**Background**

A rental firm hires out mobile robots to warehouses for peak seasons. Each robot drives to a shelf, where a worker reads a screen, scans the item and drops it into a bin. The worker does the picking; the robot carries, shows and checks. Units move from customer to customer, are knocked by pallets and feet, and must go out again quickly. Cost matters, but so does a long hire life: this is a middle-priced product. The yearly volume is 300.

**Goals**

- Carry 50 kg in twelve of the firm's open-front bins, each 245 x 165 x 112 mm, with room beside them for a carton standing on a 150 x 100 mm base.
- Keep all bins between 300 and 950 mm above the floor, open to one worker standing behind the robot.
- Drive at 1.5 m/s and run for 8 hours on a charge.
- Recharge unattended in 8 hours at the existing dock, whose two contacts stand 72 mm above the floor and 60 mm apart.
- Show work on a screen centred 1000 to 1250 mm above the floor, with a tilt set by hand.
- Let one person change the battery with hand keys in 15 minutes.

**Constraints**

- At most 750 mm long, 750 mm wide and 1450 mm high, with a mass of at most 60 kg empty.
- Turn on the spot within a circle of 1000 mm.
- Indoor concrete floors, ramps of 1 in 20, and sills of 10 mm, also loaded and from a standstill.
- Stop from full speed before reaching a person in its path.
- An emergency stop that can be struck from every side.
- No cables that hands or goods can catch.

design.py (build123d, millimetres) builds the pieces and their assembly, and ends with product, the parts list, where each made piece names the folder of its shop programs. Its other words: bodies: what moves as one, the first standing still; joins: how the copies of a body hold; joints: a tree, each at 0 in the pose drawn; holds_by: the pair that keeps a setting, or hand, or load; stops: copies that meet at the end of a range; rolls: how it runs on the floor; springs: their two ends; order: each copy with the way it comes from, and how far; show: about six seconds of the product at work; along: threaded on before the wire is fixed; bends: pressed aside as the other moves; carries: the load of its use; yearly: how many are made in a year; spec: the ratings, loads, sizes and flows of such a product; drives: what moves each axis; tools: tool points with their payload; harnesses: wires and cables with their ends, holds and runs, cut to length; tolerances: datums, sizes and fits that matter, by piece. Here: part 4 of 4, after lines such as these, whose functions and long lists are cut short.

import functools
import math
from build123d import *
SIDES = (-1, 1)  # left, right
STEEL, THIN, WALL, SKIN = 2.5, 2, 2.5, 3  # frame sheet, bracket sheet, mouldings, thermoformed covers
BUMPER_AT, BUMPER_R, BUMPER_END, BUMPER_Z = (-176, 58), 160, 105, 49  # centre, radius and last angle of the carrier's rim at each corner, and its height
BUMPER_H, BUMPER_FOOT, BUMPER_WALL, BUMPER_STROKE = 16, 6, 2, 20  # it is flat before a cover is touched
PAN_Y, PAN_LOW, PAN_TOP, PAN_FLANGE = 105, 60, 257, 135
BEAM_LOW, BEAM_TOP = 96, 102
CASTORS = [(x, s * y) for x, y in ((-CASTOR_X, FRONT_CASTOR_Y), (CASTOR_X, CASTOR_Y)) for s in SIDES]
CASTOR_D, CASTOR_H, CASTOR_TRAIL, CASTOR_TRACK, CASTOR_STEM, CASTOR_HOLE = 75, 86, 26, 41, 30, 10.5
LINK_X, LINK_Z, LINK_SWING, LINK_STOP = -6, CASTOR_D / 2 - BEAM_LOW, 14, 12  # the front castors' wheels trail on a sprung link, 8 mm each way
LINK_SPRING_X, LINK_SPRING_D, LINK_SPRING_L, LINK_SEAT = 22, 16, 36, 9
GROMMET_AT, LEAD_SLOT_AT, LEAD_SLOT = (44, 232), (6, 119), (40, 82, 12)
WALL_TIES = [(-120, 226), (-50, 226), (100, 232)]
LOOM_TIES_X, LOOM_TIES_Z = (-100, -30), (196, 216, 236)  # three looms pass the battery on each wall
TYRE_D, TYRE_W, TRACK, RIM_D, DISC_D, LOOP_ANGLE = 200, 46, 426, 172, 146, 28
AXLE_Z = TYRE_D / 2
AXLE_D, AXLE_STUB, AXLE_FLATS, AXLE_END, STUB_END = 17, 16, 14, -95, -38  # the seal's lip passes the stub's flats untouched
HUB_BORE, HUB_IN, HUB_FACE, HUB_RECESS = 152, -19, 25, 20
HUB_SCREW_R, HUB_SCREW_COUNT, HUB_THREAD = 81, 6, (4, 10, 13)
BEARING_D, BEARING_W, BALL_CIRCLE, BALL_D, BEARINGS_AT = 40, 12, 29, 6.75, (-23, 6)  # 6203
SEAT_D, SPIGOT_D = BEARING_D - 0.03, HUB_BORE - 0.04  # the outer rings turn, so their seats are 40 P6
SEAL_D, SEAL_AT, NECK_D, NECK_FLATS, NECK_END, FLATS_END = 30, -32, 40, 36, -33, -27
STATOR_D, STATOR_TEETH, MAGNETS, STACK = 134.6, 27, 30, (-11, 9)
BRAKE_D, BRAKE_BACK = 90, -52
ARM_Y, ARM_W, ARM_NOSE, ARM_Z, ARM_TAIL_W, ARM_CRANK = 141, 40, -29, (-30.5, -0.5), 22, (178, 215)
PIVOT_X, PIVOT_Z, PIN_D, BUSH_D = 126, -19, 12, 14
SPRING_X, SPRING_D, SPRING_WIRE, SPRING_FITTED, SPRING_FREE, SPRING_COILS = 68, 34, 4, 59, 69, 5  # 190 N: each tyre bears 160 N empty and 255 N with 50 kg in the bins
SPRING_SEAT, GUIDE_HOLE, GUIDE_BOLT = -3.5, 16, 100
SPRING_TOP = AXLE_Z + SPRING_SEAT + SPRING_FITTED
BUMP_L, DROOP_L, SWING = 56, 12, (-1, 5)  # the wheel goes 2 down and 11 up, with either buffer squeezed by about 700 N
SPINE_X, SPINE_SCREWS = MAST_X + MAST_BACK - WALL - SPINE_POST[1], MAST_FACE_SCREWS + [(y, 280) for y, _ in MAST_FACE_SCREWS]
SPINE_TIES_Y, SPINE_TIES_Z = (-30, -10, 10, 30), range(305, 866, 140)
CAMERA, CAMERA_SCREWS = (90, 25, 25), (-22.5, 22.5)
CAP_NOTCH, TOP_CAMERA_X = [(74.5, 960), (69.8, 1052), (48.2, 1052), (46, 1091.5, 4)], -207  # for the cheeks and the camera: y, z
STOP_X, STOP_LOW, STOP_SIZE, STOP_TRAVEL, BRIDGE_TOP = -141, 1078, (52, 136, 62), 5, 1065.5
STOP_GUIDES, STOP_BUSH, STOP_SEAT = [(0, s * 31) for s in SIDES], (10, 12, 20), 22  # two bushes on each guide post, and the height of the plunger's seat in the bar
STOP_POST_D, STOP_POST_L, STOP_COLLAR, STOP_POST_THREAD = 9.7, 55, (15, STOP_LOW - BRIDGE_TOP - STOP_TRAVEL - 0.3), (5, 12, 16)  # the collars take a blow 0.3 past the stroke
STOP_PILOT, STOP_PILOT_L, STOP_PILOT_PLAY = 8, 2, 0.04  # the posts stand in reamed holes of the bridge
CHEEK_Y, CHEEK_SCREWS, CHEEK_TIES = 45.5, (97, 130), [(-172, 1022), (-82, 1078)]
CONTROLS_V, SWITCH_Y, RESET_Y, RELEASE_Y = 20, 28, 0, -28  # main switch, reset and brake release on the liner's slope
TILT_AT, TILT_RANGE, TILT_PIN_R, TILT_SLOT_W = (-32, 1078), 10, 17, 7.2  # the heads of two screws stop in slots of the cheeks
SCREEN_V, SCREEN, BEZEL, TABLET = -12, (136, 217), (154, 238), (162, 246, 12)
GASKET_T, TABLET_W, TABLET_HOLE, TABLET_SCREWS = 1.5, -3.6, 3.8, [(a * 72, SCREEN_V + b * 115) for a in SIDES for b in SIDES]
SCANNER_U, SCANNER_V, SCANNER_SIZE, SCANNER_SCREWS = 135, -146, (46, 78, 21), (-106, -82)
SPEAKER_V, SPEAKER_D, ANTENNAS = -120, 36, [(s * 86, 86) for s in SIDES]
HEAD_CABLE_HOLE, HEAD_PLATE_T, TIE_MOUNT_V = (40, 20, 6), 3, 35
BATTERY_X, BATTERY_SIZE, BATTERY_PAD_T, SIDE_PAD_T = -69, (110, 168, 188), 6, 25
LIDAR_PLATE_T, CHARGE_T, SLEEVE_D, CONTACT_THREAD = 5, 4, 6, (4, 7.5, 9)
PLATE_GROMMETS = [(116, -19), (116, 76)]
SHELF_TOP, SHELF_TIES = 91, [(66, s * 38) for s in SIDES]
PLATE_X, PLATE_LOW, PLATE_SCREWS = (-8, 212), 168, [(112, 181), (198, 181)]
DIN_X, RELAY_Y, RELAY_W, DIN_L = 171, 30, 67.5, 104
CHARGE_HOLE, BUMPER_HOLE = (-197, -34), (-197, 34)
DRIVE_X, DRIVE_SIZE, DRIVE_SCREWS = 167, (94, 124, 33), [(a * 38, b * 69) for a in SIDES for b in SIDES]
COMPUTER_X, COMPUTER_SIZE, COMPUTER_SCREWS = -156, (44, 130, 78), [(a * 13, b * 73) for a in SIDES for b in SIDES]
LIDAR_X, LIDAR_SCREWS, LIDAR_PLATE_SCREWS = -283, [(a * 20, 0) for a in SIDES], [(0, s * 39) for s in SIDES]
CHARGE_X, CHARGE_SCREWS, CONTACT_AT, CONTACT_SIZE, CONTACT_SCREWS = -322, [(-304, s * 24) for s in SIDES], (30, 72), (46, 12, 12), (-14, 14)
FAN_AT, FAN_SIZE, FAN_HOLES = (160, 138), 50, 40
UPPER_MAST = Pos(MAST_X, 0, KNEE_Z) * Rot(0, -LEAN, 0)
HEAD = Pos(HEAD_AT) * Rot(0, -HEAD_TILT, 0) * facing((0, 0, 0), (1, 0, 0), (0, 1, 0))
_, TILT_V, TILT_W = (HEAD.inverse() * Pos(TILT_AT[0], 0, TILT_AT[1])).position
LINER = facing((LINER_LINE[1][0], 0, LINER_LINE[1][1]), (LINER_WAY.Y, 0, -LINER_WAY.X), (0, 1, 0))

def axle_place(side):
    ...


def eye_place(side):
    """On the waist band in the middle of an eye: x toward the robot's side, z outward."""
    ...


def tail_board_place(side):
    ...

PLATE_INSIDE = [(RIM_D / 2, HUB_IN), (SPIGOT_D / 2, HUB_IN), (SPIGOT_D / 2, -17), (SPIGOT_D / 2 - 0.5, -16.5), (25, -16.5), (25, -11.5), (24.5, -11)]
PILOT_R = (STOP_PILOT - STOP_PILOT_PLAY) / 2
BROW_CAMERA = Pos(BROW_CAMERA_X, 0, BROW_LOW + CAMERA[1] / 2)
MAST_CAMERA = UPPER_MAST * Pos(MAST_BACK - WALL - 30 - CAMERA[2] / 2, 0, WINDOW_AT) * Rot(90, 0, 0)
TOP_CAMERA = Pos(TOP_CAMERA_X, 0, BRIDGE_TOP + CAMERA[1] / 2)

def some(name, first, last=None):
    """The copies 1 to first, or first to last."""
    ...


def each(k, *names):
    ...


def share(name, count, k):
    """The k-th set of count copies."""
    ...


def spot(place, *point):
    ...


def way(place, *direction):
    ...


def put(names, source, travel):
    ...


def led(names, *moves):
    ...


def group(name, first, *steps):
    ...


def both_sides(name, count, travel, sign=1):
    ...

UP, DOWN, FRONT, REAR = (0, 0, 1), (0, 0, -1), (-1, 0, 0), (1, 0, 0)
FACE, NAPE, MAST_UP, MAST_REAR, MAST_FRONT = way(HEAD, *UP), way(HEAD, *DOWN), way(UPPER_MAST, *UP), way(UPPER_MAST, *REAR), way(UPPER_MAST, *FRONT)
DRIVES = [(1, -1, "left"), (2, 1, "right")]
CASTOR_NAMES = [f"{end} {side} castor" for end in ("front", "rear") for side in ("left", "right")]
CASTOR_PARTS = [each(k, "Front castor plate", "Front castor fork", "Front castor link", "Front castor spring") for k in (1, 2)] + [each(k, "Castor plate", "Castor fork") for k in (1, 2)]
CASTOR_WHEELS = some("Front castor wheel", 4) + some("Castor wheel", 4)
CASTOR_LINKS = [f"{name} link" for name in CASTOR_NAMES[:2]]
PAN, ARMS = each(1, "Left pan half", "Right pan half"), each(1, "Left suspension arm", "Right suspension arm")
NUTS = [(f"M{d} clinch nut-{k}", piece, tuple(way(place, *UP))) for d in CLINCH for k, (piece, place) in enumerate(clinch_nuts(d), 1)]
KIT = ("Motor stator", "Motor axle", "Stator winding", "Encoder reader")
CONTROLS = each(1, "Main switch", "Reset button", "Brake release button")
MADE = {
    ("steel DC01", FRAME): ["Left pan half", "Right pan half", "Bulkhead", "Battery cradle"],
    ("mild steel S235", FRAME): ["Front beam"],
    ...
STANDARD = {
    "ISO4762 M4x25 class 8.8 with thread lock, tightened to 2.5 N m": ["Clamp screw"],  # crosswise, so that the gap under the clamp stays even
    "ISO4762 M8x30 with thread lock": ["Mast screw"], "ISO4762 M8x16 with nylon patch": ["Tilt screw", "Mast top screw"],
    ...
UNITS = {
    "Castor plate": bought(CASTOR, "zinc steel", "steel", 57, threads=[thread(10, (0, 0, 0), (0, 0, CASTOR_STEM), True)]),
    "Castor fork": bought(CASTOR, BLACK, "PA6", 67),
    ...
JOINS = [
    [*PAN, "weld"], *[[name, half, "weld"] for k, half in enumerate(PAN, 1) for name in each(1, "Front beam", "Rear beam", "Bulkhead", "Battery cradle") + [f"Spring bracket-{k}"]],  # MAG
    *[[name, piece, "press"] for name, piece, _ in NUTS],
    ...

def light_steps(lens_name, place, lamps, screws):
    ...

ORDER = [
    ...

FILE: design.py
    group("bumper", "Bumper carrier-1", put("Bumper-1", FRONT, 60)),
    put(some("Carrier spacer", 4), DOWN, 20), put("@bumper", DOWN, 20), put(some("Carrier screw", 4), DOWN, 60),
    group("electronics", "@electronics plate", put(some("Board standoff", 8) + some("Grommet", 3, 4), UP, 15), put(each(1, "Power board", "Control board"), UP, 20), put(some("Board screw", 8), UP, 15),
          put("DIN rail-1", UP, 30), put(some("DIN screw", 2), UP, 15), put("Safety relay-1", UP, 30)),
    put("@electronics", UP, 110), *both_sides("Plate screw", 2, 15),
    *both_sides("Side pad", 1, 30, -1),
    group("mast camera", "Depth camera-2", put(some("Camera standoff", 2), MAST_REAR, 12)),
    group("spine", "Cable spine-1", put(some("Spine standoff", 4), FRONT, 10)),
    group("mast", "Mast-1", put("Upper mast-1", UP, 20), put(some("Slot nut", 4)[1::2], DOWN, 90), put(some("Slot nut", 4)[::2], DOWN, 70),
          put("Mast edging-1", MAST_REAR, 15), put("@spine", DOWN, 630), put(some("Mast face screw", 4), REAR, 12),
          group("foot", "Mast foot-1", put("Foot edging-1", UP, 20)), put("@foot", DOWN, 20), put(some("Mast screw", 4), DOWN, 40),
          put("@mast camera", MAST_UP, 130), put(some("Camera screw", 2), MAST_REAR, 12), put(some("Slot nut", 5, 8)[::2], MAST_UP, 70), put(some("Slot nut", 5, 8)[1::2], MAST_UP, 40),
          put(some("Panel tape", 2), FRONT, 15), put("Mast panel-1", FRONT, 15), put("Camera window-1", MAST_FRONT, 15), put(some("Slot cover", 2), REAR, 10),
          put("Mast top-1", MAST_UP, 20), put(some("Mast top sleeve", 2), MAST_UP, 20), put(some("Mast top screw", 2), MAST_UP, 30)),
    put("@mast", UP, 40), put(some("Foot screw", 6), UP, 30),
    group("brow", "Brow bracket-1", put("Depth camera-1", UP, 10), put(some("Brow camera screw", 2), DOWN, 12), put("Brow-1", UP, 40), put(some("Brow screw", 2), DOWN, 15)),
    led("@brow", (-29, 0, 0), (0, 0, 42), (-100, 0, 0)), put(some("Brow bracket screw", 2), FRONT, 15),
    group("head bracket", "@bridge", put(each(1, "Emergency stop switch", "Emergency stop plunger"), UP, 20), put("Emergency stop nut-1", DOWN, 25),
          put(some("Guide post", 2), UP, 10), put(some("Guide post screw", 2), DOWN, 15), put("Emergency stop contacts-1", DOWN, 20), put("Depth camera-3", UP, 10), put(some("Camera screw", 3, 4), DOWN, 12),
          put("@left cheek", (0, -1, 0), 20), put("@right cheek", (0, 1, 0), 20), *both_sides("Bridge screw", 2, 15),
          put("@yoke", REAR, 70), put(some("Friction washer", 2), UP, 45), *[put(f"Friction washer-{k + 2}", (0, s, 0), 20) for k, s, _ in DRIVES],
          *both_sides("Disc spring", 1, 20), *both_sides("Tilt screw", 1, 25), *both_sides("Tilt stop screw", 1, 14)),
    put("@head bracket", MAST_REAR, 60), put(some("Slot screw", 5, 8), MAST_REAR, 15),
    group("stop bar", "Emergency stop bar-1", put(some("Bar bush", 2), DOWN, 50), put(some("Bar bush", 3, 4), DOWN, 30)),
    put("Cap-1", UP, 150), put(some("Cap screw", 2), UP, 15), put("@stop bar", UP, 50), put("Bar screw-1", UP, 50),
    group("controls", "Cap liner-1", put(CONTROLS, way(LINER, *UP), 25)), led("@controls", (14, 0, -70), (0, -160, 0)), put(some("Liner screw", 4), way(LINER, *UP), 15),
    put("Head back-1", FACE, 20), put("Head plate-1", FACE, 40), put(some("Yoke screw", 4), FACE, 30),
    put(each(1, "Status lens", "Speaker", "Tie mount") + some("Antenna", 2), FACE, 40),
    led("Head board-1", way(HEAD, 0, 0, 2), way(HEAD, 0, -45, 0), way(HEAD, 0, 0, 40)), put(some("Head board screw", 2), FACE, 15),
    put("Barcode reader-1", FACE, 20), put(some("Reader screw", 2), NAPE, 35),
    put(each(1, "Touch computer", "Touch screen"), FACE, 30), put(some("Touch computer screw", 4), NAPE, 35),
    group("head front", "Head front-1", put("Screen gasket-1", NAPE, 20)), put("@head front", FACE, 40), put(some("Head screw", 8), NAPE, 35),
    group("deck", "Deck-1", put(some("Tray post", 2), UP, 10), put(some("Post screw", 2), DOWN, 25)),
    put("@deck", UP, 30), put(some("Deck screw", 6) + some("Top standoff", 4), UP, 20),
    put(some("Cover standoff", 4), UP, 15), put(some("Cover standoff", 5, 8), DOWN, 15),
    led("Front cover-1", (0, 0, 54), (-240, 0, 0)), put(some("Cover screw", 4), UP, 15),
    group("waist", "Waist band-1", *light_steps("Left eye lens", eye_place(-1), "Eye board-1", (1, 2)), *light_steps("Right eye lens", eye_place(1), "Eye board-2", (3, 4)),
          *light_steps("Tail lens", tail_board_place(1), some("Light board", 2), (5, 8)), *[put(f"Light guide-{k}", way(eye_place(s), *UP), 10) for k, s, _ in DRIVES]),
    led("@waist", (0, 0, 230), (120, 0, 0)), put(some("Waist screw", 6), UP, 15), put("Rear cover-1", REAR, 190), put(some("Cover screw", 5, 8), DOWN, 15),
    led("Top cover-1", (0, 0, 190), (120, 0, 0)), put(some("Top screw", 2), UP, 15),
    # the battery goes in through the hatch when all else is wired, and comes out the same way
    put("Battery-1", UP, 240), group("strap", "Battery strap-1", put("Battery pad-1", DOWN, 10)), put("@strap", UP, 50), put(some("Strap screw", 2), UP, 50),
    put("Battery lid-1", UP, 20), put(some("Lid screw", 2), UP, 15),
    put("@rack bracket", REAR, 15), put("@rack bracket-2", REAR, 15), put(some("Slot screw", 4), REAR, 30),
    group("rack", "Tray rail-2", put("@left tray arm", DOWN, 10), put("@right tray arm", DOWN, 10), put(some("Tray rail", 3)[::2], UP, 10), put(some("Rail screw", 6), UP, 30),
          put("Tray-1", UP, 10), put(some("Tray screw", 6), UP, 20), put(some("Red bin", 4), UP, 20), put(some("Bin screw", 8), UP, 20)),
    # four screws in plain view free the rack as one
    put("@rack", UP, 60), put(some("Rack front screw", 2), UP, 30), *both_sides("Rack screw", 1, 30),
    put(some("Stacking post", 16), UP, 20), put(some("Yellow bin", 4), UP, 20), put(some("Stacking post", 17, 32), UP, 20), put(some("Blue bin", 4), UP, 20),
    put("Carton-1", UP, 20),
]


def socket(on, by, at, out, row=(0, 1, 0), **more):
    return {"on": on, "by": by, "at": list(at), "out": list(out), "row": list(row), **more}


def head_socket(on, by, at, out, row=REAR, **more):
    return socket(on, by, spot(HEAD, *at), way(HEAD, *out), way(HEAD, *row), **more)


def in_head(*points):
    return [spot(HEAD, *p) for p in points]


def header(name, ref, k=1):
    return {"board": f"{name} board-{k}", "ref": ref, "keyed": f"label {name} {ref}"}


def tie(on, *at):
    return {"tie": on, "at": list(at), "along": list(REAR)}


def tape(on, at, along=REAR):
    return {"by": "tape", "on": on, "at": list(at), "along": list(along)}


def loom_ties(s, row, lift):
    """The two ties that hold a loom on the pan's wall beside the battery: t0 ahead, t1 behind."""
    return {f"t{n}": tie(PAN[s > 0], x, s * (PAN_Y - STEEL - lift), LOOM_TIES_Z[row]) for n, x in enumerate(LOOM_TIES_X)}


def spine_ties(k, lift):
    return {f"s{n}": {"tie": "Cable spine-1", "at": [SPINE_X - lift, SPINE_TIES_Y[k], z], "along": list(UP), "after": "Cable spine-1"} for n, z in enumerate(SPINE_TIES_Z)}


def in_mast(*points):
    return [spot(UPPER_MAST, *p) for p in points]


def wall_tie(s, k):
    return tie(PAN[s > 0], WALL_TIES[k][0], s * (PAN_Y + 1.6), WALL_TIES[k][1])


def cheek_tie(s, k):
    return tie("Left cheek-1" if s < 0 else "Right cheek-1", CHEEK_TIES[k][0], s * (CHEEK_Y - 3.2), CHEEK_TIES[k][1])


def computer_port(by, x, y, row=REAR):
    return socket("Navigation computer-1", by, (COMPUTER_X + x, y, BEAM_TOP + COMPUTER_SIZE[2]), UP, row)


def drive_port(by, y, z):
    return socket("Servo drive-1", by, (DRIVE_X - DRIVE_SIZE[0] / 2, y, BEAM_TOP + z), FRONT, keyed="each lead reaches its own side only")


def drive_top(by, y):
    return socket("Servo drive-1", by, (DRIVE_X - DRIVE_SIZE[0] / 2 + 4.5, y, BEAM_TOP + DRIVE_SIZE[2]), UP)


def relay_port(pins, side, z):
    return socket("Safety relay-1", f"pluggable 3.81 {pins}", (DIN_X + 40 * side, RELAY_Y + 8, z), (side, 0, 0), keyed="coding pins")


def wires(start, end, size, amps, *cores):
    """Each core is a net, its pin at either end and its colour."""
    return [[net, f"{start}.{a}", f"{end}.{b}", f"{size} {colour}", amps] for net, a, b, colour in cores]


def harness(name, after, ends, runs, wires=(), holds=None, **more):
    return {"name": name, "after": after, "ends": ends, "holds": holds or {}, "runs": runs, "wires": list(wires), **more}


def covered(cover, *via):
    return {"via": list(via), "cover": cover}


def control_end(on, by, y, deep, pitch):
    return socket(on, by, spot(LINER, y, CONTROLS_V, -deep), way(LINER, *DOWN), way(LINER, 0, 1, 0), pitch=pitch)

def motor_harness(k, s, side):
    inward = (0, -s, 0)
    sensors = zip(("+5V", "GND", "HALL_U", "HALL_V", "HALL_W", "ENC_A", "ENC_B"), ("red", "black", "yellow", "green", "blue", "white", "grey"))
    return harness(
        f"{side.title()} motor", "Servo drive-1",
        {"motor": socket(f"Motor axle-{k}", "lead", spot(axle_place(s), 0, 0, AXLE_END), inward, REAR, pitch=0.6),
         "brake": socket(f"Brake body-{k}", "lead", spot(axle_place(s), 0, 37, BRAKE_BACK), inward, REAR, pitch=2),
         "phases": drive_port("MR30", 47 * s, 9), "sensors": drive_port("JST XH 7", 24 * s, 9), "release": drive_port("JST XH 2", 38 * s, 23)},
        [covered("sleeve", "motor", 130, [14, 60 * s, 100], "t"), ["brake", 175, [4, 100 * s, 134], [25, 50 * s, 112], "t"], ["t", 51, "phases"], ["t", 57, "sensors"], ["t", 65, "release"]],
        wires("motor", "phases", "AWG16 silicone", 8, ("U", 1, 1, "yellow"), ("V", 2, 2, "green"), ("W", 3, 3, "blue"))
        + wires("brake", "release", "AWG24 silicone", 0.35, ("BRAKE+", 1, 1, "red"), ("BRAKE-", 2, 2, "black")),
        {"t": tie("Battery cradle-1", *SHELF_TIES[k - 1], SHELF_TOP + 5)},
        cables=[{"kind": "7x0.08 screened robot cable", "d": 4, "from": "motor", "to": "sensors", "cores": [[net, str(n + 3), str(n), colour, 0.05] for n, (net, colour) in enumerate(sensors, 1)]}])


def camera_cable(k, name, after, port, run, holds=None, angled=False):
    """Its plug is screwed to the camera before that is shut in; an angled one leads the cable off past the camera's underside."""
    place = (BROW_CAMERA, MAST_CAMERA, TOP_CAMERA)[k - 1]
    camera = socket(f"Depth camera-{k}", "USB-C", spot(place, CAMERA[2] / 2, 0, 0), way(place, *REAR), way(place, 0, 1, 0), after=f"Depth camera-{k}")
    return harness(name, after, {"camera": camera | ({"exit": way(place, *DOWN)} if angled else {}), "pc": port}, [["pc", *run, "camera"]], holds=holds,
                   cables=[{"kind": "USB cable with screw lock", "d": 4, "from": "pc", "to": "camera", "amps": 0.4}])


def eye_harness(k, s, side, ref, inside, lamp):
    return harness(
        f"{side.title()} eye", "@electronics", {"ctl": header("Control", ref), "lamp": header("Eye", "J1", k)},
        [["ctl", *inside, [GROMMET_AT[0] - 2, s * PAN_Y, GROMMET_AT[1]], [20, s * (PAN_Y + 14), GROMMET_AT[1]], "t1", 72, "t0", lamp, "lamp"]],
        wires("ctl", "lamp", "AWG26", 0.08, ("+12V", 1, 1, "red"), ("EYES_LOW>GND", 2, 2, "black")),
        {f"t{n}": wall_tie(s, n) for n in (0, 1)})


SCREEN_TOP, SOCKET_W = SCREEN_V + TABLET[1] / 2, TABLET_W - 9
PACK_BACK, SPINE_RUN = BATTERY_X + BATTERY_SIZE[0] / 2, [word for n in range(len(SPINE_TIES_Z)) for word in (SPINE_TIES_Z.step + 1, f"s{n}")][1:]

# Supply rails
#   battery 25.6 V, 20 A: the pack, woken by the main switch, precharges the rail and closes onto power board J1; the dock charges it with 5 A through J3, two diodes and a 7.5 A fuse
#   drive 25.6 V, 15.5 A: J2 (20 A fuse) to the servo drive, which stays on the pack through every stop; no thin wire lies beside its minus. Pin 1 of every XT60 is minus
#   24 V, 2.3 A (5 A fuse): J6 (2 A fuse) to the head board; J7 (1 A fuse) to the safety relay, which feeds the lidar; J9 (1 A fuse) to the brake release button
#   12 V, 2.2 A: J4 to the navigation computer, which feeds the three cameras over USB
#   12 V, 0.35 A: J8 to the control board (1 A fuse), the lights and the fan
#   5 V, 2.2 A: the head board, to its status lamps and by J2 to the touch computer, which feeds the barcode reader and the speaker
# Drivers and inputs
#   wheel motors (8 A for 6 N m, 20 A for 15), their Hall sensors, encoders and brakes: servo drive, by the motor harnesses; the control board leads it over CAN,
#     with ramps of 1 m/s2 at most
#   battery gauge: the pack counts its charge and reports on the same CAN, by control board J10; the robot goes to its dock at 10%
#   stop bar, bumper and the lidar's protective field: inputs of the safety relay; its signal contact has the control board brake the wheels, then its delayed
#     outputs open both STO channels, which cuts the motors and closes the brakes. Reset button: the relay's reset input; a field that clears needs none
#   fields: the relay reads both wheels' speed from the drive's encoder outputs, selects the lidar's field by it, and stops at overspeed: 1.6 m to 1.5 m/s,
#     0.7 m to 0.8 m/s, 0.25 m to 0.3 m/s, and none beyond the bumper to 0.1 m/s, the creep at which it docks, backs off and turns away, and stops within 14 mm
#   brake release button: while it is held it feeds the brakes alone, by J9, J7 and the drive's release feed
#   eyes, tail lights and fan: MOSFETs of the control board. Lidar and touch computer (Ethernet), cameras (USB): navigation computer
HARNESSES = [
    *[motor_harness(*drive) for drive in DRIVES],
    harness("Battery lead", "Battery-1", {"pack": socket("Battery-1", "lead", (PACK_BACK, -62, 242), REAR, pitch=6), "in": header("Power", "J1")},
            [["pack", 75, [10, -68, 242], "in"]], wires("pack", "in", "AWG12 silicone", 18, ("GND", 1, 1, "black"), ("VBAT", 2, 2, "red"))),
    harness("Battery gauge", "@electronics", {"ctl": header("Control", "J10"), "pack": socket("Battery-1", "JST XH 3", (PACK_BACK, 40, 238), REAR, after="Battery-1")},
            [covered("twisted", "ctl", 125, [55, 66, 222], [15, 42, 238], "pack")], wires("ctl", "pack", "AWG26", 0.05, ("CANH", 1, 1, "yellow"), ("CANL", 2, 2, "green"))),
    harness("Drive supply", "@electronics", {"a": header("Power", "J2"), "drive": drive_top("XT60", -19)},
            [["a", 170, [92, -70, 232], [112, -30, 222], [*PLATE_GROMMETS[0], PLATE_LOW], "drive"]],
            wires("a", "drive", "AWG12 silicone", 15.5, ("GND", 1, 1, "black"), ("VDRIVE", 2, 2, "red"))),
    harness("Drive safety", "@electronics",
            {"relay": relay_port(8, 1, 188), "drive": socket("Servo drive-1", "Micro-Fit 2x4", (DRIVE_X + DRIVE_SIZE[0] / 2, RELAY_Y + 8, BEAM_TOP + 20), REAR)},
            [covered("yellow sleeve", "relay", 95, [246, RELAY_Y + 8, 156], "drive")],
            wires("relay", "drive", "AWG26", 0.03, *[(net, n, n, colour) for n, (net, colour) in enumerate(zip(
                ("+24V_IO", "0V_IO", "STO1", "STO2", "LEFT_A", "LEFT_B", "RIGHT_A", "RIGHT_B"), ("red", "black", "yellow", "orange", "white", "grey", "green", "blue")), 1)])),
    harness("Charge", "@electronics",
            {"plus": socket("Contact screw-1", "ring M4", (CHARGE_X + CHARGE_T, -44, CONTACT_AT[1]), (0, 1, 0), REAR),
             "minus": socket("Contact screw-3", "ring M4", (CHARGE_X + CHARGE_T, 16, CONTACT_AT[1]), (0, -1, 0), REAR), "in": header("Power", "J3")},
            [["plus", 65, "g"], ["minus", 65, "g"], covered("sleeve", "g", 285, [-215, -26, 82], [*CHARGE_HOLE, BEAM_TOP], [-196, -72, 170], [-150, -97, 194], "t0", 71, "t1"),
             ["t1", 90, [-4, -94, 204], [1, -76, 222], "in"]],
            wires("plus", "in", "AWG16 silicone", 5, ("CHARGE", 1, 2, "red")) + wires("minus", "in", "AWG16 silicone", 5, ("GND", 1, 1, "black")),
            {"g": tape("Front beam-1", (-270, -16, BEAM_LOW - 3.2)), **loom_ties(-1, 0, 3.2)}),
    harness("12 V supply", "@electronics", {"a": header("Power", "J4"), "pc": computer_port("pluggable 3.81 2", 6, -56)},
            [["a", 95, [-3, -58, 222], [-8, -90, 220], "t1", 71, "t0", 95, [-138, -92, 218], "pc"]],
            wires("a", "pc", "AWG20", 2.2, ("+12V_PC", 1, 1, "yellow"), ("GND", 2, 2, "black")), loom_ties(-1, 1, 2)),
    harness("Lidar data", "@electronics", {"lidar": socket("Lidar-1", "lead", (LIDAR_X + 30, -10, 124), REAR), "pc": computer_port("RJ45", 8, 24)},
            [["lidar", 210, [-220, -10, 125], [-197, 4, 155], [-195, 20, 205], [-172, 22, 228], "pc"]], cables=[{"kind": "Cat6", "d": 4, "from": "lidar", "to": "pc"}]),
    harness("Controller supply", "@electronics", {"a": header("Power", "J8"), "b": header("Control", "J1")}, [["a", 50, [66, 6.5, 208], "b"]],
            wires("a", "b", "AWG24", 0.32, ("+12V>+12V_IN", 1, 1, "yellow"), ("GND", 2, 2, "black"), ("BAT_SENSE", 3, 3, "white"), ("DOCK_SENSE", 4, 4, "grey"))),
    harness("CAN", "@electronics", {"ctl": header("Control", "J2"), "drive": drive_top("JST XH 3", 52)}, [covered("twisted", "ctl", 120, [101, 76, 208], [*PLATE_GROMMETS[1], PLATE_LOW], "drive")],
            wires("ctl", "drive", "AWG26", 0.05, ("CANH", 1, 1, "yellow"), ("CANL", 2, 2, "green"))),
    harness("Serial line", "@electronics", {"ctl": header("Control", "J3"), "pc": computer_port("pluggable 3.81 3", 6, 56)},
            [covered("twisted", "ctl", 85, [4, 72, 206], [-8, 98, 198], "t1", 71, "t0", 100, [-130, 96, 202], [-146, 70, 214], "pc")],
            wires("ctl", "pc", "AWG26", 0.01, ("TX>RX", 1, 1, "white"), ("RX>TX", 2, 2, "green"), ("GND", 3, 3, "black")), loom_ties(1, 0, 1.8)),
    harness("Relay supply", "@electronics",
            {"relay": relay_port(4, -1, 208), "a": header("Power", "J7"), "ctl": header("Control", "J7"), "drive": drive_top("JST PH 2", 36)},
            [["relay", 85, [100, 22, 212], [94, -8, 208], "a"], ["relay", 55, [95, 48, 207], "ctl"],
             ["a", 80, [99, -4, 200], [101, 14, 176], "g", 120, [104, 62, 178], [113, 72, 178], [116, 70, 160], [122, 44, 158], "drive"]],
            wires("a", "relay", "AWG24", 0.4, ("+24V_SAFE", 1, 1, "red"), ("GND", 2, 2, "black")) + wires("ctl", "relay", "AWG24", 0.01, ("STOP", 1, 3, "violet"), ("GND", 2, 4, "black"))
            + wires("a", "drive", "AWG24", 0.7, ("RELEASE", 3, 1, "orange")), {"g": tape("Electronics plate-1", (101, 36, PLATE_LOW + THIN + 0.9), (0, 1, 0))}),
    harness("Safety sensors", "@electronics",
            {"edge": socket("Bumper-1", "lead", (BUMPER_AT[0] - BUMPER_R + BUMPER_FOOT, 30, BUMPER_Z + 5), REAR, pitch=1.2),
             "lidar": socket("Lidar-1", "M8 8", (LIDAR_X + 30, 8, 124), REAR, after="Lidar-1"), "relay": relay_port(10, -1, 188) | {"fitted_in_place": True}},
            [covered("sleeve", "edge", 100, [-304, 30, 58], [-288, 30, 86], "g", 135, [-217, 28, 84], [*BUMPER_HOLE, BEAM_TOP], "y"), covered("sleeve", "lidar", 70, [-203, 18, 128], "y"),
             covered("yellow sleeve", "y", 165, [-192, 66, 200], [-150, 97, 215], "t0", 71, "t1", 185, [10, 92, 217], [70, 60, 216], [100, 38, 194], "relay")],
            wires("edge", "relay", "AWG26", 0.01, ("EDGE1", 1, 9, "brown"), ("EDGE2", 2, 10, "white"))
            + wires("lidar", "relay", "AWG26", 0.2, ("+24V_LIDAR", 1, 1, "red"), ("GND", 2, 2, "black"))
            + wires("lidar", "relay", "AWG26", 0.01, ("OSSD1", 3, 3, "yellow"), ("OSSD2", 4, 4, "orange"),
                    ("FIELD_A1", 5, 5, "green"), ("FIELD_A2", 6, 6, "blue"), ("FIELD_B1", 7, 7, "violet"), ("FIELD_B2", 8, 8, "grey")),
            {"g": tape("Front beam-1", (-256, 28, BEAM_LOW - 2)), "y": {"at": [-197, 38, 160], "along": list(UP)}, **loom_ties(1, 1, 3)}),
    harness("Fan", "@electronics", {"fan": socket("Fan-1", "lead", (FAN_AT[0] - FAN_SIZE / 2, PAN_Y + 8, 150), FRONT, pitch=1.5), "ctl": header("Control", "J8")},
            [["fan", 115, [116, 113, 172], [122, 110, 215], "t", 125, [65, 120, 234], [GROMMET_AT[0] + 3, PAN_Y, GROMMET_AT[1]], [51, 88, 220], "ctl"]],
            wires("fan", "ctl", "AWG26", 0.1, ("+12V", 1, 1, "red"), ("FAN_LOW", 2, 2, "black")), {"t": wall_tie(1, 2)}),
    eye_harness(*DRIVES[0], "J4", [260, [43, 0, 226]], 100),
    eye_harness(*DRIVES[1], "J5", [160, [39, 88, 220]], 100),
    harness("Tail lights", "@electronics", {"ctl": header("Control", "J6"), "left": header("Light", "J1", 1), "right": header("Light", "J1", 2)},
            [["ctl", 145, [95, 14, 226], [135, -9, 232], "g"], ["g", 95, [222, -14, 232], "left"], ["g", 100, [225, 4, 226], "right"]],
            [wire for n, end in ((0, "left"), (2, "right")) for wire in wires("ctl", end, "AWG26", 0.02, ("+12V", n + 1, 1, "red"), ("TAIL_LOW>GND", n + 2, 2, "black"))],
            {"g": tape("Safety relay-1", (DIN_X + 10, RELAY_Y - RELAY_W / 2 - 2, 226))}),
    camera_cable(1, "Brow camera", "@brow", computer_port("USB-A", 4, -22), [220, [-218, -12, 227], [-175, -21, 229]]),
    camera_cable(2, "Mast camera", "@mast", computer_port("USB-A", -10, 10), [120, [-184, 10, 233], [-203, 10, 262], *SPINE_RUN, 136, *in_mast((18, 20, 10), (10, 30, 50))],
                 spine_ties(2, 2.1), angled=True),
    camera_cable(3, "Top camera", "@head bracket", computer_port("USB-A", -10, -10), [120, [-184, -10, 233], [-203, -10, 262], *SPINE_RUN, 232, *in_mast((14, -14, 60), (14, -12, 100), (34, -6, 122))],
                 spine_ties(1, 2.1), angled=True),
    harness("Stop circuit", "@head bracket",
            {"stop": socket("Emergency stop contacts-1", "ferrule", (STOP_X + 10, 0, BRIDGE_TOP - 26), REAR, pitch=8), "relay": relay_port(6, -1, 228),
             "switch": control_end("Main switch-1", "spade 4.8", SWITCH_Y, 14, 7), "pack": socket("Battery-1", "JST XH 2", (PACK_BACK, 20, 238), REAR, after="Battery-1", keyed="label Battery"),
             "reset": control_end("Reset button-1", "spade 2.8", RESET_Y, 16, 5), "release": control_end("Brake release button-1", "spade 2.8", RELEASE_Y, 16, 5), "a": header("Power", "J9")},
            [["relay", 180, [80, 50, 238], [20, 94, 242], "t1"], ["a", 250, [92, -36, 222], [66, 30, 244], [14, 92, 242], "t1"], ["pack", 145, [20, 34, 246], [8, 88, 242], "t1"],
             covered("yellow braid", "t1", 71, "t0", 195, [-145, 88, 234], [-195, 40, 240], [-204, 32, 262], *SPINE_RUN, 210, *in_mast((12, 30, 80), (30, 34, 116)), "c"),
             ["c", 110, [-130, 38, 1030], [-108, 22, 1040], "stop"], ["c", 90, [-150, 39, 1018], [-160, 28, 1010], "switch"],
             ["c", 105, [-150, 34, 1016], [-166, 12, 1010], "reset"], ["c", 125, [-150, 34, 1020], [-170, -8, 1010], "release"]],
            wires("relay", "stop", "AWG24", 0.05, ("S11", 1, 1, "brown"), ("S12", 2, 2, "white"), ("S21", 3, 3, "blue"), ("S22", 4, 4, "black"))
            + wires("relay", "reset", "AWG24", 0.01, ("S33", 5, 1, "grey"), ("S34", 6, 2, "grey")) + wires("pack", "switch", "AWG24", 0.01, ("WAKE", 1, 1, "violet"), ("WAKE_RETURN", 2, 2, "violet"))
            + wires("a", "release", "AWG24", 0.7, ("+24V_RELEASE", 1, 1, "red"), ("RELEASE", 2, 2, "orange")),
            {**loom_ties(1, 2, 3.4), **spine_ties(3, 3.4), "c": cheek_tie(1, 0)}),
    harness("Head", "Head board-1",
            {"a": header("Power", "J6"), "pc": computer_port("RJ45", 8, -36) | {"keyed": "label Head"}, "head": header("Head", "J1"),
             "data": head_socket("Touch computer-1", "JST GH 4", (TABLET[0] / 2, 80, SOCKET_W), REAR, (0, 1, 0), after="Touch computer screw-1", keyed="label LAN")},
            [["a", 130, [-3, -40, 228], [-7, -88, 232], "t1", 71, "t0", 125, [-132, -88, 238], [-150, -38, 242], "y"], ["pc", 55, [-152, -34, 226], "y"],
             covered("braid", "y", 90, [-203, -30, 262], *SPINE_RUN, 215, *in_mast((22, -38, 40), (12, -38, 90), (30, -35, 116)), "c0",
                     120, [-125, -34, 1040], "c1", 160, [-55, -22, 1078], *in_head((-4, TILT_V, -45), (0, TILT_V + 14, -23)), "g"),
             ["g", 135, *in_head((10, 100, -26), (44, 106, -24), (54, 119, -13), (45, 120, -6)), "head"], ["g", 170, *in_head((20, 60, -24), (92, 53, -24), (108, 68, -18)), "data"]],
            wires("a", "head", "AWG22 silicone", 0.6, ("+24V_HEAD>+24V_IN", 1, 1, "red"), ("GND", 2, 2, "black")),
            {**loom_ties(-1, 2, 2), **spine_ties(0, 3), "y": {"at": [-175, -30, 238], "along": list(FRONT)}, **{f"c{k}": cheek_tie(-1, k) | {"after": "@head bracket"} for k in (0, 1)},
             "g": {"tie": "Tie mount-1", "at": spot(HEAD, 0, TIE_MOUNT_V, -23.2), "along": way(HEAD, 0, 1, 0)}},
            cables=[{"kind": "4x0.08 twisted-pair Ethernet data cable", "d": 3, "from": "pc", "to": "data",
                     "cores": [[net, str(pin), str(n), colour, 0.02] for n, (net, pin, colour) in enumerate((("TD+", 1, "yellow"), ("TD-", 2, "orange"), ("RD+", 3, "white"), ("RD-", 6, "blue")), 1)]}]),
    harness("Screen supply", "Head board-1", {"a": header("Head", "J2"), "b": head_socket("Touch computer-1", "JST PH 3", (-60, SCREEN_TOP, SOCKET_W), (0, 1, 0), after="Touch computer screw-1")},
            [["a", 55, *in_head((-40, 126, -7), (-54, 131, -10)), "b"]], wires("a", "b", "AWG24 silicone", 1.9, ("+5V", 1, 1, "red"), ("GND", 2, 2, "black"), ("STATUS", 3, 3, "green"))),
    harness("Barcode reader", "Touch computer screw-1",
            {"a": head_socket("Barcode reader-1", "JST GH 4", (SCANNER_U, SCANNER_V + SCANNER_SIZE[1], -6), (0, 1, 0)), "b": head_socket("Touch computer-1", "JST GH 4", (TABLET[0] / 2, -30, SOCKET_W), REAR, (0, 1, 0))},
            [covered("twisted", "a", 75, *in_head((122, -38, -10)), "b")], wires("a", "b", "AWG28", 0.2, ("+5V", 1, 1, "red"), ("D-", 2, 2, "white"), ("D+", 3, 3, "green"), ("GND", 4, 4, "black"))),
    harness("Speaker", "Touch computer screw-1",
            {"a": head_socket("Speaker-1", "lead", (-9, SPEAKER_V, -28), FRONT, (0, 1, 0), pitch=2), "b": head_socket("Touch computer-1", "JST GH 2", (-12, SCREEN_TOP - TABLET[1], SOCKET_W), (0, -1, 0))},
            [["a", 75, *in_head((-30, -132, -24), (-22, -152, -15)), "b"]], wires("a", "b", "AWG28", 0.5, ("SPK+", 1, 1, "red"), ("SPK-", 2, 2, "black"))),
    *[harness(f"{side.title()} antenna", "Touch computer screw-1",
              {"a": head_socket(f"Antenna-{k}", "lead", (ANTENNAS[k - 1][0], 108, -32.6), (0, 1, 0)),
               "b": head_socket("Touch computer-1", "U.FL", (s * TABLET[0] / 2, 95, SOCKET_W), (s, 0, 0), UP, exit=way(HEAD, 0, 1, 0))},
              [["a", 55, *in_head((84 * s, 124, -22)), "b"]], cables=[{"kind": "coax", "d": 1.13, "from": "a", "to": "b"}]) for k, s, side in DRIVES],
]

product = {
    "name": "Warehouse picking mobile robot",
    "yearly": 300,
    "pieces": {
        **{name: {"folder": name.lower().replace(" ", "_"), "material": material, "finish": finish} for (material, finish), names in MADE.items() for name in names},
        **{name: {"bought": size} for size, names in STANDARD.items() for name in names},
        **UNITS,
    },
    "bodies": {
        "chassis": PAN,
        **{f"{side} suspension arm": [ARMS[k - 1]] + each(k, "Axle clamp", "Brake body", "Bearing shim", "Castor plate", *KIT) + each(k + 2, "Castor washer", "Castor nut")
           + share("Clamp screw", 4, k) + share("Pivot bush", 2, k) + share("Bearing inner ring", 2, k) for k, _, side in DRIVES},
        **{f"{side} wheel": each(k, "Hub", "Tyre", "Magnet rotor", "Side plate", "Wheel disc", "Shaft seal", "Encoder ring", "Brake disc")
           + share("Hub screw", HUB_SCREW_COUNT, k) + share("Bearing outer ring", 2, k) for k, _, side in DRIVES},
        **{name: parts[1::2] for name, parts in zip(CASTOR_NAMES, CASTOR_PARTS)},
        **{name: [f"Front castor link-{k}"] for k, name in enumerate(CASTOR_LINKS, 1)},
        **{f"castor wheel {k}": [name] for k, name in enumerate(CASTOR_WHEELS, 1)},
        "head": each(1, "Yoke", "Head back", "Head front", "Head plate", "Touch computer", "Touch screen", "Screen gasket", "Status lens", "Head board", "Barcode reader", "Speaker", "Tie mount")
        + [name for piece, count in (("Tilt stop screw", 2), ("Tilt screw", 2), ("Disc spring", 2), ("Yoke screw", 4), ("Touch computer screw", 4),
                                     ("Head board screw", 2), ("Reader screw", 2), ("Antenna", 2), ("Head screw", 8))
           for name in some(piece, count)] + [name for name, piece, _ in NUTS if piece == "Yoke-1"],
        "stop bar": each(1, "Emergency stop plunger", "Emergency stop bar", "Bar screw") + some("Bar bush", 4),
    },
    "joins": JOINS,
    "joints": [
        *[{"name": f"{side} suspension", "type": "hinge", "on": "chassis", "moves": f"{side} suspension arm", "at": [PIVOT_X, s * ARM_Y, AXLE_Z + PIVOT_Z], "axis": [0, 1, 0],
           "range": list(SWING)} for _, s, side in DRIVES],
        *[{"name": f"{side} wheel", "type": "hinge", "on": f"{side} suspension arm", "moves": f"{side} wheel", "at": [0, s * TRACK / 2, AXLE_Z], "axis": [0, -1, 0]} for _, s, side in DRIVES],
        *[{"name": f"{name} swivel", "type": "hinge", "on": on, "moves": name, "at": [*at, CASTOR_H], "axis": [0, 0, 1]}
          for name, at, on in zip(CASTOR_NAMES, CASTORS, ("chassis", "chassis", "left suspension arm", "right suspension arm"))],
        *[{"name": name, "type": "hinge", "on": on, "moves": name, "at": [x - LINK_X, y, CASTOR_D / 2], "axis": [0, 1, 0], "range": [-LINK_SWING, LINK_SWING]}
          for name, on, (x, y) in zip(CASTOR_LINKS, CASTOR_NAMES, CASTORS)],
        *[{"name": f"castor wheel {2 * k + n + 1}", "type": "hinge", "on": (CASTOR_LINKS + CASTOR_NAMES[2:])[k], "moves": f"castor wheel {2 * k + n + 1}",
           "at": [x - CASTOR_TRAIL, y + s * CASTOR_TRACK / 2, CASTOR_D / 2], "axis": [0, -1, 0]} for k, (x, y) in enumerate(CASTORS) for n, s in enumerate(SIDES)],
        {"name": "head tilt", "type": "hinge", "on": "chassis", "moves": "head", "at": [TILT_AT[0], 0, TILT_AT[1]], "axis": [0, -1, 0], "range": [0, TILT_RANGE],
         "holds_by": ["Friction washer-1", "Yoke-1"]},
        {"name": "emergency stop", "type": "slide", "on": "chassis", "moves": "stop bar", "at": [STOP_X, 0, STOP_LOW], "axis": [0, 0, -1], "range": [0, STOP_TRAVEL],
         "holds_by": ["Emergency stop switch-1", "Emergency stop plunger-1"]},
    ],
    "stops": [
        *[{"joint": f"{side} suspension", "at": at, "between": [ARMS[k - 1], f"{stop}-{k}"]} for k, _, side in DRIVES for at, stop in zip(SWING, ("Droop stop", "Bump stop"))],
        *[{"joint": name, "at": s * LINK_SWING, "between": each(k, "Front castor link", "Front castor fork")} for k, name in enumerate(CASTOR_LINKS, 1) for s in SIDES],
        *[{"joint": "head tilt", "at": at, "between": ["Tilt stop screw-1", "Left cheek-1"]} for at in (0, TILT_RANGE)],
    ],
    "springs": [{"copy": f"Spring-{k}", "from": ["chassis", [SPRING_X, s * ARM_Y, SPRING_TOP]], "to": [f"{side} suspension arm", [SPRING_X, s * ARM_Y, AXLE_Z + SPRING_SEAT]]}
                for k, s, side in DRIVES]
    + [{"copy": f"Front castor spring-{k}", "from": [fork, [x - LINK_SPRING_X, y, CASTOR_D / 2 + LINK_SEAT + LINK_SPRING_L]], "to": [link, [x - LINK_SPRING_X, y, CASTOR_D / 2 + LINK_SEAT]]}
       for k, (link, fork, (x, y)) in enumerate(zip(CASTOR_LINKS, CASTOR_NAMES, CASTORS), 1)],
    "bends": [[f"{stop}-{k}", arm] for k, arm in enumerate(ARMS, 1) for stop in ("Droop stop", "Bump stop")],
    "drives": [{"joint": f"{side} wheel", "by": each(k, "Motor stator", "Magnet rotor"), "rated": 6, "peak": 15, "speed": 860, "brake": True} for k, _, side in DRIVES],
    "rolls": {"along": [-1, 0, 0], "wheels": [[f"{side} wheel", f"Tyre-{k}"] for k, _, side in DRIVES] + [[f"castor wheel {k}", name] for k, name in enumerate(CASTOR_WHEELS, 1)]},
    "tools": [{"on": "Yellow bin-2", "at": [165, -1, 600], "payload_kg": 50}],  # the middle of the twelve bins
    "carries": [{"on": ["Tray-1"], "newtons": 490}],
    "tolerances": {
        "Hub": {"general": "ISO 2768-mK", "datums": [[0, HUB_SCREW_R, HUB_IN], [HUB_BORE / 2, 0, STACK[0]]],
                "features": [{"at": [HUB_BORE / 2, 0, STACK[0]], "size": "H7"}, {"at": [SEAT_D / 2, 0, BEARINGS_AT[1] + 6], "size": "JS6", "position": 0.05, "ra": 0.8}]},
        "Side plate": {"general": "ISO 2768-mK", "datums": [[0, HUB_SCREW_R, HUB_IN], [SPIGOT_D / 2, 0, HUB_IN + 1]],
                       "features": [{"at": [SPIGOT_D / 2, 0, HUB_IN + 1], "size": "js7"}, {"at": [SEAT_D / 2, 0, BEARINGS_AT[0] + 6], "size": "JS6", "position": 0.05, "ra": 0.8},
                                    {"at": [SEAL_D / 2, 0, SEAL_AT + 3], "size": "H8"}, {"at": [NECK_D / 2, 0, FLATS_END - 3], "size": "h9"},
                                    {"at": [PLATE_INSIDE[-2][0], 0, -14], "size": "h8"}, *[{"at": [0, s * NECK_FLATS / 2, FLATS_END - 3], "place": 0.04} for s in SIDES]]},
        "Bridge": {"general": "ISO 2768-mK", "datums": [[TOP_CAMERA_X, 0, BRIDGE_TOP], [STOP_X + STOP_PILOT / 2, STOP_GUIDES[0][1], BRIDGE_TOP - 1]],
                   "features": [{"at": [STOP_X + STOP_PILOT / 2, y, BRIDGE_TOP - 1], "size": "H7", "position": 0.05} for _, y in STOP_GUIDES]},
        "Guide post": {"general": "ISO 2768-mK", "datums": [[STOP_COLLAR[0] / 2 - 1, 0, 0], [PILOT_R, 0, -1]],
                       "features": [{"at": [PILOT_R, 0, -1], "size": "js8"}, {"at": [STOP_POST_D / 2, 0, STOP_POST_L / 2], "size": "h9", "position": 0.05}]},
    },
    "harnesses": HARNESSES,
    "order": ORDER,
    "show": [
        {"move": {f"{name} swivel": 180 for name in CASTOR_NAMES} | {"roll": 80}, "seconds": 0.5},
        {"move": {"roll": 900}, "seconds": 1.6},
        {"light": True, "seconds": 0.6},
        {"move": {"head tilt": TILT_RANGE}, "seconds": 0.8},
        {"move": {"head tilt": 0}, "seconds": 0.6},
        {"move": {f"{name} swivel": 0 for name in CASTOR_NAMES} | {"roll": 820}, "seconds": 0.6},
        {"move": {"roll": 0}, "seconds": 1.7},
        {"move": {"emergency stop": STOP_TRAVEL}, "seconds": 0.4},
    ],
    "spec": {"grams": 45000, "size": [663, 660, 1285], "volts": 25.6, "watts": 85, "run_hours": 8},
}
